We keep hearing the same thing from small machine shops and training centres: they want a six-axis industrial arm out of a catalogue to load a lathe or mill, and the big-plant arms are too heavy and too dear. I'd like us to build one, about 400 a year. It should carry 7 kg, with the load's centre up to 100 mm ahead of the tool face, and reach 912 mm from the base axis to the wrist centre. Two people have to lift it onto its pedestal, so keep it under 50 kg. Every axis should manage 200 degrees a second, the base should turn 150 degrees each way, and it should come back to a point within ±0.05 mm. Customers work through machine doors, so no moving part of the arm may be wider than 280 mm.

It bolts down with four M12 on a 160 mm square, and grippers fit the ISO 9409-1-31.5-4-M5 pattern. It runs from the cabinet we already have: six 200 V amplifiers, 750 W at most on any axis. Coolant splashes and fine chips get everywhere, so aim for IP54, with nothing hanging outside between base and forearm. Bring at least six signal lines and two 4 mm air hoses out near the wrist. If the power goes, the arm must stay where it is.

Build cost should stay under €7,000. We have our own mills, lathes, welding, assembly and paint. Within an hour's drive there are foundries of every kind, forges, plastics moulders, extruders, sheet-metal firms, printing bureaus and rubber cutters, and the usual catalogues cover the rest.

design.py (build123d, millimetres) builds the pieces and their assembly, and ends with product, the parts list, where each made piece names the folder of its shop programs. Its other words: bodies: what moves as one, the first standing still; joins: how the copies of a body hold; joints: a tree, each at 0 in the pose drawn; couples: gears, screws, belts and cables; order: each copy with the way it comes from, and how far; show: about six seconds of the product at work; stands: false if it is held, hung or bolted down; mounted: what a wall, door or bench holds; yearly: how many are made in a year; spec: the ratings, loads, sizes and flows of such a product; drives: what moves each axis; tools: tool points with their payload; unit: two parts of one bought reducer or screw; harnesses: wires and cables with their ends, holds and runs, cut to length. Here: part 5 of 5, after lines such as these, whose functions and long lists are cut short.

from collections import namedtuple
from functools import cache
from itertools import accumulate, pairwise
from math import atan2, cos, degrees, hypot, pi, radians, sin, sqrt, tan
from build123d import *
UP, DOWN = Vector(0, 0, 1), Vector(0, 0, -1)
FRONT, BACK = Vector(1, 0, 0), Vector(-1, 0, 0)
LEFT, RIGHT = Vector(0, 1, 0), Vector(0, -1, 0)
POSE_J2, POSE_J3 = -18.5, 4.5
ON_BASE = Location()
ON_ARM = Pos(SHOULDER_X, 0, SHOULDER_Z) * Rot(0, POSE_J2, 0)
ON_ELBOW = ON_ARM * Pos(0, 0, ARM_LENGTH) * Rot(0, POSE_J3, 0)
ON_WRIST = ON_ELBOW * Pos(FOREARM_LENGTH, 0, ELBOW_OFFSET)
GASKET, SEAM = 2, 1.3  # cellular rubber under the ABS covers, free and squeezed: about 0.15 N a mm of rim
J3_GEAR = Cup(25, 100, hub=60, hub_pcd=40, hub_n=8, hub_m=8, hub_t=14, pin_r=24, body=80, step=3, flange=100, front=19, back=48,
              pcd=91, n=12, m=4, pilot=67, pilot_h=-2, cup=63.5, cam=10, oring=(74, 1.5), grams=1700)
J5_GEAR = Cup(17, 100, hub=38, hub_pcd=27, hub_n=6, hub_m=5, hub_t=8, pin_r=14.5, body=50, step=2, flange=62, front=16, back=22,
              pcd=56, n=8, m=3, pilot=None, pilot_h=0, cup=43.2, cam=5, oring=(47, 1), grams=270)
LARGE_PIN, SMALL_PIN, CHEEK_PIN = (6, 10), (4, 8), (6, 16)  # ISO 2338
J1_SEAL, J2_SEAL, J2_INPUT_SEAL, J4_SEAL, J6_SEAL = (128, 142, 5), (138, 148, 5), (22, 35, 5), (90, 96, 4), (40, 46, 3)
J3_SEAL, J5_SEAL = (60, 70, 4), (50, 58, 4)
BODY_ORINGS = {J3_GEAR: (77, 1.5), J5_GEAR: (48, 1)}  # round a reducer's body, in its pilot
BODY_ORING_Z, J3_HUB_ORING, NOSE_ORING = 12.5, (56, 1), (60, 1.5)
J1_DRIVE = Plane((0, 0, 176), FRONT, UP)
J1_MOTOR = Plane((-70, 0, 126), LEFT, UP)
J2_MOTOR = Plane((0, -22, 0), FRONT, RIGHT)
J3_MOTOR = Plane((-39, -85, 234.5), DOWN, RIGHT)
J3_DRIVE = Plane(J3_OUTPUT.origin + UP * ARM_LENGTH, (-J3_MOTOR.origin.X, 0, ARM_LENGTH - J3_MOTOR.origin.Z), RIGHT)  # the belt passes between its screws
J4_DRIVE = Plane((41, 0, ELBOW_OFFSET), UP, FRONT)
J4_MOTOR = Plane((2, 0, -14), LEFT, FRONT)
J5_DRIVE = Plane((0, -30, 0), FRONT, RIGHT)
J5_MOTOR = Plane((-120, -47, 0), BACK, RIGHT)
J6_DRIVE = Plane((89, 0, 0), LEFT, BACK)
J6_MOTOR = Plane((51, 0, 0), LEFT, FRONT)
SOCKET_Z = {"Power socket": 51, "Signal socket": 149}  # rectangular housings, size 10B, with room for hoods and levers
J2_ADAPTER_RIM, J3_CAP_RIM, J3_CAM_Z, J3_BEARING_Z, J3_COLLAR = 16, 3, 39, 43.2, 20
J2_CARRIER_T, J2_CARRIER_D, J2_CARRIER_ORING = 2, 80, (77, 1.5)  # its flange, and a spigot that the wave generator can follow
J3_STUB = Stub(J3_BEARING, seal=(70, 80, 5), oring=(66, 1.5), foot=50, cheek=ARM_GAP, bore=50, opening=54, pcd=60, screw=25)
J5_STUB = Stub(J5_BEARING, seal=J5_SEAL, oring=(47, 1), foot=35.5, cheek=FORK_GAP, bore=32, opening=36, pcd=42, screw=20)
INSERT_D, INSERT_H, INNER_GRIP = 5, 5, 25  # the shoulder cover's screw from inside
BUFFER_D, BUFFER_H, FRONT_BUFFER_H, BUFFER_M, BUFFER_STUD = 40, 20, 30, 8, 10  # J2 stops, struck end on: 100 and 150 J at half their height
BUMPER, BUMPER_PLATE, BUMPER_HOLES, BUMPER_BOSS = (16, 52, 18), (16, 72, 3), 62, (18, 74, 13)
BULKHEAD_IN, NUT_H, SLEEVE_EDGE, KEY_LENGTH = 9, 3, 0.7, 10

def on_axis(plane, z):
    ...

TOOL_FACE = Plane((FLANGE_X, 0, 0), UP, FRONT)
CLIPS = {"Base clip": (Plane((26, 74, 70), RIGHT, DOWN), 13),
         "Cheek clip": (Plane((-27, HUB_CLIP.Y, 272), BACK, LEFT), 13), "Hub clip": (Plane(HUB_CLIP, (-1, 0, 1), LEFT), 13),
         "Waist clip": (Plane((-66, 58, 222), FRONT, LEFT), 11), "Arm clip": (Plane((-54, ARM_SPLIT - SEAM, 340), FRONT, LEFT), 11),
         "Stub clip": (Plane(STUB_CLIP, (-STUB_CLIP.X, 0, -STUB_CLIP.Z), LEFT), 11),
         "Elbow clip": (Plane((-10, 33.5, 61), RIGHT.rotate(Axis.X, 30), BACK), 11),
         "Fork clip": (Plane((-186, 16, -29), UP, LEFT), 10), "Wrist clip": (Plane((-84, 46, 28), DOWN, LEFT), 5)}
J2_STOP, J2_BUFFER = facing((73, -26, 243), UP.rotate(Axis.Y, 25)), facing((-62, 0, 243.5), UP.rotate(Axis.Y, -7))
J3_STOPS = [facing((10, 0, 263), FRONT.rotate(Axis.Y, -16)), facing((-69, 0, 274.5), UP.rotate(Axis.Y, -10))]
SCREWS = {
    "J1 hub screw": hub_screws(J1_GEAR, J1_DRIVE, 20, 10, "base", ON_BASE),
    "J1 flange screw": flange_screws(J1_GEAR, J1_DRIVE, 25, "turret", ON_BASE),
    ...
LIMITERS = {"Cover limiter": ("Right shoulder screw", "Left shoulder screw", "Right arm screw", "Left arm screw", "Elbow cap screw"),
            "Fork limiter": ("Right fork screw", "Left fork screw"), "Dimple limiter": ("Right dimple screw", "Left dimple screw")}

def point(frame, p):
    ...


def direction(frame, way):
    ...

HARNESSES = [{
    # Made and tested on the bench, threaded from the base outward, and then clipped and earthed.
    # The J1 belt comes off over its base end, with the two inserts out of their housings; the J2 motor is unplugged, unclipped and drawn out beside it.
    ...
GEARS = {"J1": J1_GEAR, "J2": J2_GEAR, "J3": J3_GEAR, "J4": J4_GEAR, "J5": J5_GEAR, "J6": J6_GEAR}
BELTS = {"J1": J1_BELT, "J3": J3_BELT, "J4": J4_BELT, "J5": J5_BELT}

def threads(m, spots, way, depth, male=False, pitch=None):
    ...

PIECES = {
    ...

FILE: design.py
    **{f"{place} {side} ring": {"bought": name, "material": "steel", "finish": "steel"} for side in ("inner", "outer") for place, name in (
        ("J2", "thin-section ball bearing 120 x 136 x 8, sealed"), ("J3", "ball bearing 6814-2RS, 70 x 90 x 10"), ("J5", "ball bearing 6710-2RS, 50 x 62 x 6"),
        ("Input", "ball bearing 6903-2RS, 17 x 30 x 7"), ("J3 hub", "ball bearing 6900-ZZ, 10 x 22 x 6"),
        ("J5 cap", "ball bearing 6801-2RS, 12 x 21 x 5"), ("J5 hub", "ball bearing 688-ZZ, 8 x 16 x 5"))},
    "J3 wave washer": {"bought": "wave spring washer for a 22 mm bearing, 2 high when free, 40 N", "material": "spring steel", "finish": "steel"},
    "J3 cam washer": {"bought": "large washer DIN 9021 5.3", "material": "steel", "finish": "zinc steel"},
    "J5 wave washer": {"bought": "wave spring washer for a 16 mm bearing, 0.25 thick, 1.5 high when free, 55 N", "material": "spring steel", "finish": "steel"},
    **{f"{place} seal": {"bought": "radial shaft seal {} x {} x {}, NBR".format(*size), "material": "rubber NBR", "finish": "black rubber"}
       for place, size in (("J1", J1_SEAL), ("J2", J2_SEAL), ("J2 input", J2_INPUT_SEAL), ("J3", J3_SEAL), ("J3 stub", J3_STUB.seal), ("J4", J4_SEAL),
                           ("J5", J5_SEAL), ("J5 stub", J5_STUB.seal), ("J6", J6_SEAL))},
    **{name: {"bought": f"padded P-clip {bundle} mm", "material": "steel", "finish": "zinc steel", "grams": 5} for name, (_, bundle) in CLIPS.items()},
    **{name: {"bought": f"heavy-duty bulkhead connector 10B, single lever, 42 poles, 250 V 10 A, coding {code}", "material": "aluminium", "finish": "grey paint", "grams": 160}
       for name, code in zip(SOCKET_Z, "AB")},
    **{name: {"bought": f"{s.standard} M{s.m}x{s.length}", "finish": "blackened steel" if name[:2] in ("J1", "J2", "J3", "J4", "J5") else "zinc steel"}
       for name, s in SCREWS.items()},
    **{name: {"bought": f"polyurethane buffer {BUFFER_D} x {height} with M{BUFFER_M} stud", "finish": "#d8d8dc plastic", "grams": grams,
              "threads": threads(BUFFER_M, [Vector()], DOWN, BUFFER_STUD, True)} for name, height, grams in (("Buffer", BUFFER_H, 50), ("Front buffer", FRONT_BUFFER_H, 65))},
    "J3 bumper": {"bought": "polyurethane stop bar {} x {} x {}, 90 Shore A, bonded to a steel plate".format(*BUMPER), "finish": "#d8d8dc plastic", "grams": 44},
    **{name: {"bought": f"split compression limiter for M{SCREWS[sets[0]].m}, {SCREWS[sets[0]].grip:g} long", "material": "steel", "finish": "zinc steel"}
       for name, sets in LIMITERS.items()},
    "Air union": {"bought": "push-in bulkhead union for 4 mm tube, M10x1", "material": "brass", "finish": "nickel", "grams": 9,
                  "threads": threads(10, [Vector()], DOWN, BULKHEAD_IN, True, 1)},
    "User socket": {"bought": "M12 panel socket, 8 poles, 30 V 2 A", "material": "brass", "finish": "nickel", "grams": 14,
                    "threads": threads(12, [Vector()], DOWN, BULKHEAD_IN, True, 1)},
    **{name: {"bought": f"panel nut M{m}x1", "material": "brass", "finish": "nickel", "threads": threads(m, [Vector()], DOWN, NUT_H, pitch=1)}
       for name, m in (("Union nut", 10), ("Socket nut", 12))},
    "Earth lock washer": {"bought": "serrated lock washer DIN 6798 A 4.3", "material": "spring steel", "finish": "zinc steel"},
    **{f"{place} O ring": {"bought": "ORING {}x{}".format(*size)} for place, size in (
        ("Carrier", J2_CARRIER_ORING), ("J3 body", BODY_ORINGS[J3_GEAR]), ("J3 hub", J3_HUB_ORING), ("J3 stub", J3_STUB.oring),
        ("J5 body", BODY_ORINGS[J5_GEAR]), ("J5 stub", J5_STUB.oring), ("Nose", NOSE_ORING))},
    "Cheek sealant": {"bought": "RTV silicone sealant", "material": "silicone", "finish": "#f3f3f5 rubber"},
    "Key": {"bought": "parallel key DIN 6885 A 5 x 5 x 10", "material": "steel", "finish": "steel"},
    "Bore circlip": {"bought": "circlip DIN 472 30 x 1.2", "material": "spring steel", "finish": "blackened steel", "flexible": True},
    **{name: {"bought": "ISO2338 {}x{}".format(*pin)} for name, pin in (("Dowel", CHEEK_PIN), ("Wrist dowel", SMALL_PIN))},
    "Hub dowel": {"bought": "diamond locating pin {} x {}, hardened and ground, shank n6".format(*LARGE_PIN), "material": "steel", "finish": "steel"},
    "Standoff": {"bought": "STANDOFF M3x8"},
    "Insert": {"bought": "headed heat-set insert M4", "material": "brass", "finish": "brass", "threads": threads(4, [UP * SEAM], DOWN, INSERT_H + SEAM)},
}


def copies(*names):
    """All screws of a set; the first copy of any other piece that is named without a number."""
    count = lambda name: len(SCREWS[name].spots) if name in SCREWS else 1
    return [copy for name in names for copy in ([name] if "-" in name or "@" in name else [f"{name}-{k + 1}" for k in range(count(name))])]


COVERS = {"Right shoulder cover-1": ["Right shoulder screw"], "Left shoulder cover-1": ["Left shoulder screw"],
          "Right arm cover-1": ["Right arm screw"], "Left arm cover-1": ["Left arm screw"], "Elbow cap-1": ["Elbow cap screw"],
          "Fork cover-1": ["Right fork screw", "Right dimple screw"], "Fork cover-2": ["Left fork screw", "Left dimple screw"]}


def limiters_in(*covers):
    sets = [key for cover in covers for key in COVERS.get(cover, ())]
    return [f"{name}-{k}" for name, keys in LIMITERS.items() for k, key in enumerate((key for key in keys for _ in SCREWS[key].spots), 1) if key in sets]


def motor_case(joint):
    return [f"{joint} stator", f"{joint} brake", f"{joint} encoder"]


def reducer(joint):
    return [f"{joint} {part}" for part in ("circular spline", "output bearing", "flexspline", "wave generator")]


J2_GENERATOR = ["J2 wave generator", "J2 Oldham disc", "J2 Oldham hub"]
MEMBERS = {
    "base": ["Base"],
    "turret": ["Turret", "Support cheek", "Cheek sealant", "Dowel-1", "Dowel-2", "Shoulder gasket-1", "Shoulder gasket-2", "Right shoulder cover", "Left shoulder cover", "Insert",
               "J1 flexspline", "J1 output bearing", "J1 O ring", "J1 seal", "J1 sleeve", "J2 flexspline", "J2 seal", "J2 outer ring", "Cable bracket-1", "Cheek clip",
               "Earth lock washer-2", "Buffer", "Front buffer", "Hub dowel-2"],
    "upper arm": ["Upper arm", "Arm gasket-1", "Arm gasket-2", "Right arm cover", "Left arm cover", *motor_case("J2"), "J2 adapter", "J2 seal carrier", "J2 input seal",
                  "J2 circular spline", "J2 output bearing", "J2 O ring", "J2 inner ring", *motor_case("J3"), "J3 motor plate", "J3 belt", "J3 input cap",
                  "Input outer ring", "Bore circlip", "J3 circular spline", "J3 output bearing", "J3 O ring", "J3 body O ring", "J3 seal", "J3 stub seal", "J3 outer ring",
                  "Carrier O ring", "Hub clip", "Waist clip", "Arm clip", "J3 bumper-1", "J3 bumper-2"],
    "elbow": ["Elbow housing", "Elbow gasket", "Elbow cap", "Hub dowel-3", "Wrist dowel-1", "Earth lock washer-3", "J3 flexspline",
              "J3 hub O ring", "J3 hub outer ring", "J3 wave washer", "J3 stub", "J3 stub O ring", "J3 inner ring", "Stub clip",
              *motor_case("J4"), "J4 motor plate", "J4 belt", "J4 circular spline", "J4 seal", "Link bracket", "Elbow clip",
              "Air union-5", "Air union-6", "Union nut-5", "Union nut-6"],
    "forearm": ["Forearm", "Fork gasket-1", "Fork gasket-2", "Fork cover-1", "Fork cover-2", "J4 flexspline", "J4 output bearing", "J4 O ring", "J4 sleeve",
                *motor_case("J5"), "J5 motor plate", "J5 belt", "J5 circular spline", "J5 output bearing", "J5 stub seal", "J5 outer ring", "Fork clip", "Wrist clip",
                "J5 O ring", "J5 body O ring", "J5 input cap", "J5 cap outer ring", "Earth lock washer-4",
                "User socket", "Socket nut", "Air union-3", "Air union-4", "Union nut-3", "Union nut-4"],
    "wrist": ["Wrist head", "J5 flexspline", "J5 seal", *motor_case("J6"), "J6 adapter", "J6 circular spline", "J6 output bearing", "J6 O ring",
              "Nose ring", "Nose O ring", "J6 seal", "Seal cap", "J5 stub", "J5 stub O ring", "J5 inner ring", "Wrist dowel-2", "J5 hub outer ring", "J5 wave washer"],
    "flange": ["Tool flange", "J6 flexspline", "Wrist dowel-3"],
    "J1 input": ["J1 wave generator", "J1 input pulley"], "J1 rotor": ["J1 rotor", "J1 motor pulley", "J1 washer"],
    "J2 rotor": ["J2 rotor", *J2_GENERATOR],
    "J3 input": ["J3 input shaft", "J3 wave generator", "Key-1", "Key-2", "Input inner ring", "J3 hub inner ring", "J3 spacer", "J3 cam sleeve", "J3 cam washer",
                 "J3 pulley-2", "J3 washer-2"],
    "J3 rotor": ["J3 rotor", "J3 pulley-1", "J3 washer-1"],
    "J4 input": ["J4 wave generator", "J4 input pulley"], "J4 rotor": ["J4 rotor", "J4 motor pulley", "J4 washer"],
    "J5 input": ["J5 wave generator", "J5 cap inner ring", "J5 hub inner ring", "J5 pulley-2", "J5 washer-2"], "J5 rotor": ["J5 rotor", "J5 pulley-1", "J5 washer-1"],
    "J6 rotor": ["J6 rotor", "J6 wave generator"],
}


def hinge(name, on, moves, frame, through, axis, limits=None, pose=0):
    joint = {"name": name, "type": "hinge", "on": on, "moves": moves, "at": point(frame, through), "axis": direction(frame, axis)}
    return joint | ({"range": [limit - pose for limit in limits]} if limits else {})


def put(frame, way, *names, travel=260):
    return {"put": copies(*names), "from": direction(frame, way), "travel": travel}


def first(*names):
    return {"put": copies(*names)}


def screw_in(*names):
    return [put(SCREWS[name].frame, SCREWS[name].way, name) for name in names]


def belt_motor(joint, frame, seat, pulley, with_belt=False):
    """A servo is built up with plate and pulley on the bench. On J1 and J4 it brings the belt along, onto a pulley without flanges."""
    steps = [first(f"{joint} motor plate"), put(frame, -seat.z_dir, *motor_case(joint), f"{joint} rotor"), *screw_in(f"{joint} motor screw"), put(frame, seat.z_dir, pulley)]
    if with_belt:
        steps += [put(frame, seat.z_dir, f"{joint} belt"), put(frame, seat.z_dir, f"{joint} washer"), *screw_in(f"{joint} end screw")]
    return {"group": f"{joint} motor", "steps": steps}

def hollow_reducer(joint, frame, way):
    steps = [first(*reducer(joint)), put(frame, way, f"{joint} sleeve"), *screw_in(f"{joint} sleeve screw"), put(frame, way, f"{joint} O ring"),
             put(frame, -way, f"{joint} input pulley"), *screw_in(f"{joint} pulley screw")]
    return {"group": f"{joint} reducer", "steps": steps}


def stretched(name):
    """An O-ring is stretched over its spigot"""
    return {"put": copies(name), "in_place": "opened"}


def support(joint, frame):
    """A stub goes in through its seal, with its bearing pressed on; the outer ring floats in its seat."""
    steps = [first(f"{joint} stub"), put(frame, RIGHT, f"{joint} inner ring", f"{joint} outer ring"), put(frame, RIGHT, f"{joint} stub O ring")]
    return [{"group": f"{joint} support", "steps": steps}, put(frame, LEFT, f"{joint} stub seal"), put(frame, LEFT, f"@{joint} support"), *screw_in(f"{joint} stub screw")]


def belt_on(joint, frame):
    """With the motor slid in, the belt goes straight onto both pulleys; their outer flanges follow, and the motor is drawn out by a spring gauge and locked."""
    return [*screw_in(f"{joint} plate screw"), put(frame, RIGHT, f"{joint} belt"), put(frame, RIGHT, f"{joint} washer-1", f"{joint} washer-2"),
            *screw_in(f"{joint} end screw", f"{joint} input screw")]


def close(frame, way, gasket, lid, *screw_sets):
    return [put(frame, way, gasket), put(frame, way, lid), *screw_in(*screw_sets)]


def cover_on(frame, way, gasket, cover, *inserts):
    """A cover gets its limiters on the bench."""
    name = cover.lower().replace("-", " ")
    return [{"group": name, "steps": [first(cover), put(frame, -way, *limiters_in(cover), *inserts)]}, *close(frame, way, gasket, f"@{name}", *COVERS[cover])]


def outlet_nut(name):
    """Comes in through the fork's open side."""
    return {"put": copies(name), "path": [direction(ON_WRIST, DOWN * 12), direction(ON_WRIST, LEFT * 120)]}


ORDER = [
    first("Base"),
    hollow_reducer("J1", ON_BASE, UP),
    {"group": "turret", "steps": [first("Turret"), put(ON_BASE, DOWN, "@J1 reducer"), *screw_in("J1 flange screw"), put(ON_BASE, DOWN, "J1 seal"),
                                  put(ON_BASE, LEFT, "J2 seal"), put(ON_BASE, LEFT, "Dowel-1", "Dowel-2", "Hub dowel-2"),
                                  put(ON_BASE, J2_BUFFER.z_dir, "Buffer"), put(ON_BASE, J2_STOP.z_dir, "Front buffer")]},
    put(ON_BASE, UP, "Stop pin", "J1 wear ring", "Hub dowel-1"), put(ON_BASE, UP, "@turret"), *screw_in("J1 hub screw"),
    belt_motor("J1", ON_BASE, J1_MOTOR, "J1 motor pulley", with_belt=True), put(ON_BASE, DOWN, "@J1 motor"), *screw_in("J1 plate screw"),

    {"group": "upper arm", "steps": [first("Upper arm"), put(ON_ARM, RIGHT, "J2 adapter"), put(ON_ARM, RIGHT, "J2 O ring"), put(ON_ARM, RIGHT, *reducer("J2")[:3]),
                                     *screw_in("J2 flange screw"), put(ON_ARM, LEFT, "J2 inner ring", "J2 outer ring"),
                                     *(put(ON_ARM, seat.z_dir, f"J3 bumper-{k}") for k, seat in enumerate(J3_STOPS, 1)), *screw_in("Front bumper screw", "Rear bumper screw")]},
    put(ON_BASE, LEFT, "@upper arm"), *screw_in("J2 hub screw"),
    *cover_on(ON_BASE, RIGHT, "Shoulder gasket-1", "Right shoulder cover-1", "Insert"), *screw_in("Inner shoulder screw"),
    put(ON_BASE, LEFT, "Support cheek"), *screw_in("Cheek screw"), {"put": copies("Cheek sealant"), "in_place": "poured"},
    {"group": "J2 motor", "steps": [first("J2 seal carrier"), stretched("Carrier O ring"),
                                    put(ON_ARM, LEFT, "J2 input seal"), put(ON_ARM, LEFT, *motor_case("J2"), "J2 rotor"),
                                    put(ON_ARM, RIGHT, *J2_GENERATOR), *screw_in("J2 cam screw")]},
    put(ON_ARM, LEFT, "@J2 motor"), *screw_in("J2 motor screw"),

    {"group": "elbow", "steps": [first("Elbow housing"), put(ON_ELBOW, FRONT, "J4 seal", "Wrist dowel-1"), *screw_in("Leak test plug")]},
    {"group": "J3 shaft", "steps": [first("J3 input shaft"), put(ON_ARM, LEFT, "Input inner ring", "Input outer ring")]},
    {"group": "J3 input", "steps": [first("J3 input cap"), put(ON_ARM, LEFT, "@J3 shaft"), put(ON_ARM, LEFT, "Bore circlip"),
                                    put(ON_ARM, LEFT, "J3 spacer"), put(ON_ARM, J3_DRIVE.x_dir, "Key-1", "Key-2"), put(ON_ARM, LEFT, "J3 wave generator"),
                                    put(ON_ARM, LEFT, "J3 cam sleeve"), put(ON_ARM, LEFT, "J3 hub inner ring", "J3 hub outer ring"),
                                    put(ON_ARM, LEFT, "J3 cam washer"), *screw_in("J3 cam screw"), put(ON_ARM, RIGHT, "J3 pulley-2")]},
    {"group": "J3 reducer", "steps": [first(*reducer("J3")[:3]), put(ON_ARM, LEFT, "J3 seal", "J3 hub O ring"), stretched("J3 body O ring")]},
    put(ON_ARM, UP, "@elbow"), put(ON_ARM, RIGHT, "Hub dowel-3"), put(ON_ARM, RIGHT, "@J3 reducer"),
    put(ON_ARM, RIGHT, "J3 wave washer", "J3 O ring"), put(ON_ARM, RIGHT, "@J3 input"),
    *screw_in("J3 flange screw", "J3 hub screw"), *support("J3", ON_ARM),
    belt_motor("J3", ON_ARM, J3_MOTOR, "J3 pulley"), put(ON_ARM, RIGHT, "@J3 motor"), *belt_on("J3", ON_ARM),

    {"group": "J6 reducer", "steps": [first(*reducer("J6")[:3]), put(ON_WRIST, FRONT, "Wrist dowel-3")]},
    {"group": "J6 drive", "steps": [first("J6 adapter"), put(ON_WRIST, BACK, *motor_case("J6"), "J6 rotor"), *screw_in("J6 motor screw"),
                                    put(ON_WRIST, FRONT, "J6 wave generator"), *screw_in("J6 cam screw"), put(ON_WRIST, FRONT, "J6 O ring"), put(ON_WRIST, FRONT, "@J6 reducer")]},
    {"group": "nose", "steps": [first("Nose ring"), stretched("Nose O ring")]},
    belt_motor("J5", ON_WRIST, J5_MOTOR, "J5 pulley"),
    {"group": "J5 input", "steps": [first("J5 wave generator"), put(ON_WRIST, LEFT, "J5 hub inner ring", "J5 hub outer ring"),
                                    put(ON_WRIST, RIGHT, "J5 cap inner ring", "J5 cap outer ring")]},
    {"group": "J5 reducer", "steps": [first(*reducer("J5")[:3]), stretched("J5 body O ring")]},
    {"group": "head", "steps": [first("Wrist head"), put(ON_WRIST, RIGHT, "J5 seal", "Wrist dowel-2")]},
    hollow_reducer("J4", ON_WRIST, FRONT),
    {"group": "forearm", "steps": [
        first("Forearm"), put(ON_WRIST, UP, "User socket", "Air union-3", "Air union-4"), *map(outlet_nut, ("Union nut-3", "Socket nut", "Union nut-4")),
        put(ON_WRIST, FRONT, "@head"), put(ON_WRIST, RIGHT, "@J5 reducer"),
        put(ON_WRIST, RIGHT, "J5 wave washer", "J5 O ring"), put(ON_WRIST, RIGHT, "@J5 input"), put(ON_WRIST, RIGHT, "J5 input cap"), *screw_in("J5 flange screw", "J5 hub screw"),
        put(ON_WRIST, FRONT, "@J6 drive"), put(ON_WRIST, FRONT, "@nose"), put(ON_WRIST, FRONT, "J6 seal"), put(ON_WRIST, FRONT, "Seal cap"), *screw_in("J6 flange screw"),
        put(ON_WRIST, FRONT, "Tool flange"), *screw_in("Tool flange screw"), *support("J5", ON_WRIST),
        put(ON_WRIST, RIGHT, "J5 pulley-2"), put(ON_WRIST, RIGHT, "@J5 motor"), *belt_on("J5", ON_WRIST),
        put(ON_WRIST, BACK, "@J4 reducer"), *screw_in("J4 flange screw")]},
    put(ON_ELBOW, FRONT, "@forearm"), *screw_in("J4 hub screw"),
    belt_motor("J4", ON_ELBOW, J4_MOTOR, "J4 motor pulley", with_belt=True), put(ON_ELBOW, BACK, "@J4 motor"), *screw_in("J4 plate screw"),

    {"group": "link bracket", "steps": [first("Link bracket"), put(ON_ELBOW, FRONT, "Air union-5"), put(ON_ELBOW, BACK, "Union nut-5"),
                                        put(ON_ELBOW, FRONT, "Air union-6"), put(ON_ELBOW, BACK, "Union nut-6")]},
    put(ON_BASE, LEFT, "Cable bracket"), *screw_in("Turret bracket screw"),
    put(ON_BASE, DOWN, "Base clip", "Earth lock washer-1"), put(ON_BASE, LEFT, "Cheek clip", "Hub clip", "Waist clip", "Arm clip", "Stub clip", "Earth lock washer-2"),
    put(ON_ELBOW, BACK.rotate(Axis.Z, 12), "Elbow clip", "Earth lock washer-3"),
    *screw_in(*(f"{name} clip screw" for name in ("Base", "Cheek", "Hub", "Waist", "Arm", "Stub", "Elbow")), *(f"{link} earth screw" for link in ("Base", "Turret", "Elbow"))),
    put(ON_ELBOW, BACK, "@link bracket"), *screw_in("Elbow bracket screw"),
    put(ON_BASE, LEFT, "Fork clip", "Wrist clip", "Earth lock washer-4"), *screw_in("Fork clip screw", "Wrist clip screw", "Forearm earth screw"),
    {"group": "connector plate", "steps": [
        first("Connector plate"), put(ON_BASE, BACK, *(f"Standoff-{k}" for k in (1, 2, 3, 4))), put(ON_BASE, BACK, *SOCKET_Z), *screw_in("Socket screw"),
        put(ON_BASE, BACK, "Air union-1", "Air union-2"), put(ON_BASE, FRONT, "Union nut-1", "Union nut-2"), put(ON_BASE, FRONT, "Battery board"), *screw_in("Board screw")]},
    *close(ON_BASE, BACK, "Connector gasket", "@connector plate", "Connector plate screw"),
    *screw_in("J2 zero plug", "J3 zero plug", "J5 zero plug"),
    *cover_on(ON_ELBOW, BACK, "Elbow gasket", "Elbow cap-1"),
    *cover_on(ON_BASE, LEFT, "Shoulder gasket-2", "Left shoulder cover-1"),
    *cover_on(ON_ARM, RIGHT, "Arm gasket-1", "Right arm cover-1"),
    *cover_on(ON_ARM, LEFT, "Arm gasket-2", "Left arm cover-1"),
    *cover_on(ON_WRIST, RIGHT, "Fork gasket-1", "Fork cover-1"),
    *cover_on(ON_WRIST, LEFT, "Fork gasket-2", "Fork cover-2"),
    *close(ON_BASE, DOWN, "Bottom gasket", "Bottom plate", "Bottom plate screw"),
]

product = {
    "name": "Six-axis industrial arm, 7 kg, 912 mm",
    "yearly": 400,
    "pieces": PIECES,
    "bodies": {name: copies(*members, *limiters_in(*copies(*members)), *(key for key, s in SCREWS.items() if s.body == name)) for name, members in MEMBERS.items()},
    "joins": [[*copies("Cheek sealant", "Turret"), "glue"]] + [[*copies(a, b), "press"] for a, b in (
        ("J1 seal", "Turret"), ("J2 seal", "Turret"), ("J2 input seal", "J2 seal carrier"), ("J4 seal", "Elbow housing"), ("J6 seal", "Nose ring"),
        ("J2 inner ring", "Upper arm"), ("J3 inner ring", "J3 stub"), ("J5 inner ring", "J5 stub"), ("J1 wear ring", "Base"),
        ("J3 seal", "J3 output bearing"), ("J3 stub seal", "Upper arm"), ("J5 seal", "Wrist head"), ("J5 stub seal", "Forearm"),
        ("Stop pin", "Base"), ("Hub dowel-1", "Base"), ("Hub dowel-2", "Turret"), ("Hub dowel-3", "Elbow housing"),
        # m6 in H7 with retaining compound, drawn at their nominal size
        ("Dowel-1", "Turret"), ("Dowel-2", "Turret"),
        ("Wrist dowel-1", "Elbow housing"), ("Wrist dowel-2", "Wrist head"), ("Wrist dowel-3", "J6 flexspline"),
        *((limiter, cover) for cover in COVERS for limiter in limiters_in(cover)),  # sprung into their holes, drawn closed
        ("Insert", "Right shoulder cover"),  # knurled and set hot
        *((f"Standoff-{k}", "Connector plate") for k in (1, 2, 3, 4)))],  # self-clinching
    "joints": [
        hinge("J1", "base", "turret", ON_BASE, J1_DRIVE.origin, UP, (-170, 170)),
        hinge("J2", "turret", "upper arm", ON_ARM, (0, 0, 0), LEFT, (-95, 135), POSE_J2),
        hinge("J3", "upper arm", "elbow", ON_ELBOW, (0, 0, 0), LEFT, (-190, 70), POSE_J3),
        hinge("J4", "elbow", "forearm", ON_ELBOW, J4_DRIVE.origin, FRONT, (-180, 180)),
        hinge("J5", "forearm", "wrist", ON_WRIST, (0, 0, 0), LEFT, (-120, 120)),
        hinge("J6", "wrist", "flange", ON_WRIST, J6_DRIVE.origin, FRONT, (-360, 360)),
        hinge("J1 input", "base", "J1 input", ON_BASE, J1_DRIVE.origin, UP),
        hinge("J1 rotor", "base", "J1 rotor", ON_BASE, J1_MOTOR.origin, UP),
        hinge("J2 rotor", "upper arm", "J2 rotor", ON_ARM, J2_MOTOR.origin, LEFT),
        hinge("J3 input", "upper arm", "J3 input", ON_ARM, on_axis(J3_DRIVE, J3_BEARING_Z), LEFT),
        hinge("J3 rotor", "upper arm", "J3 rotor", ON_ARM, J3_MOTOR.origin, LEFT),
        hinge("J4 input", "elbow", "J4 input", ON_ELBOW, J4_DRIVE.origin, FRONT),
        hinge("J4 rotor", "elbow", "J4 rotor", ON_ELBOW, J4_MOTOR.origin, FRONT),
        hinge("J5 input", "forearm", "J5 input", ON_WRIST, on_axis(J5_DRIVE, J5_GEAR.back), LEFT),
        hinge("J5 rotor", "forearm", "J5 rotor", ON_WRIST, J5_MOTOR.origin, LEFT),
        hinge("J6 rotor", "wrist", "J6 rotor", ON_WRIST, J6_MOTOR.origin, FRONT),
    ],
    "couples": [  # J2's circular spline moves with the arm, so its rotor turns the joint's way
        *({"follows": f"{joint} {'input' if joint in BELTS else 'rotor'}", "drive": joint, "ratio": gear.ratio if joint == "J2" else -gear.ratio,
           "between": copies(f"{joint} wave generator", f"{joint} {'circular spline' if joint == 'J2' else 'flexspline'}"), "unit": True} for joint, gear in GEARS.items()),
        *({"follows": f"{joint} rotor", "drive": f"{joint} input", "between": copies(*pulleys), "belt": f"{joint} belt-1"} for joint, *pulleys in (
            ("J1", "J1 motor pulley", "J1 input pulley"), ("J3", "J3 pulley-1", "J3 pulley-2"),
            ("J4", "J4 motor pulley", "J4 input pulley"), ("J5", "J5 pulley-1", "J5 pulley-2"))),
    ],
    # the lesser of the reducer's rating and motor torque x ratio x efficiency; speeds at 4,500 rpm, J5's at 5,600 of its motor's 6,000
    "drives": [{"joint": joint, "by": copies(f"{joint} stator", f"{joint} rotor"), "rated": rated, "peak": peak, "speed": speed, "brake": True}
               for joint, rated, peak, speed in (("J1", 178, 433, 270), ("J2", 178, 459, 225), ("J3", 87, 204, 270),
                                                 ("J4", 35, 96, 335), ("J5", 16, 37, 335), ("J6", 7, 23, 540))],
    "tools": [{"on": "Tool flange-1", "at": point(ON_WRIST, TOOL_FACE.origin), "payload_kg": 7}],
    "harnesses": HARNESSES,
    "order": ORDER,
    "show": [
        {"move": {"J1": -55, "J2": 45, "J3": 0, "J5": 59}, "seconds": 1.1},
        {"move": {"J2": 66, "J3": 10, "J5": 28, "J6": 90}, "seconds": 0.7},
        {"move": {"J2": 30, "J3": -5, "J5": 79}, "seconds": 0.7},
        {"move": {"J1": 115, "J2": 15, "J3": 10, "J4": 90, "J5": -60, "J6": -270}, "seconds": 1.5},
        {"move": {"J2": 55, "J3": -40, "J5": -75}, "seconds": 0.8},
        {"move": {"J1": 0, "J2": 0, "J3": 0, "J4": 0, "J5": 0, "J6": 0}, "seconds": 1.3},
    ],
    "stands": False,
    "mounted": ["Base-1"],
    "spec": {"grams": 45000,
             "loads": [{"on": "Tool flange-1", "newtons": 69, "way": list(DOWN)}],
             "mates": [["Tool flange-1", "PCD 31.5"], ["Base-1", "holes 160"]]},
}
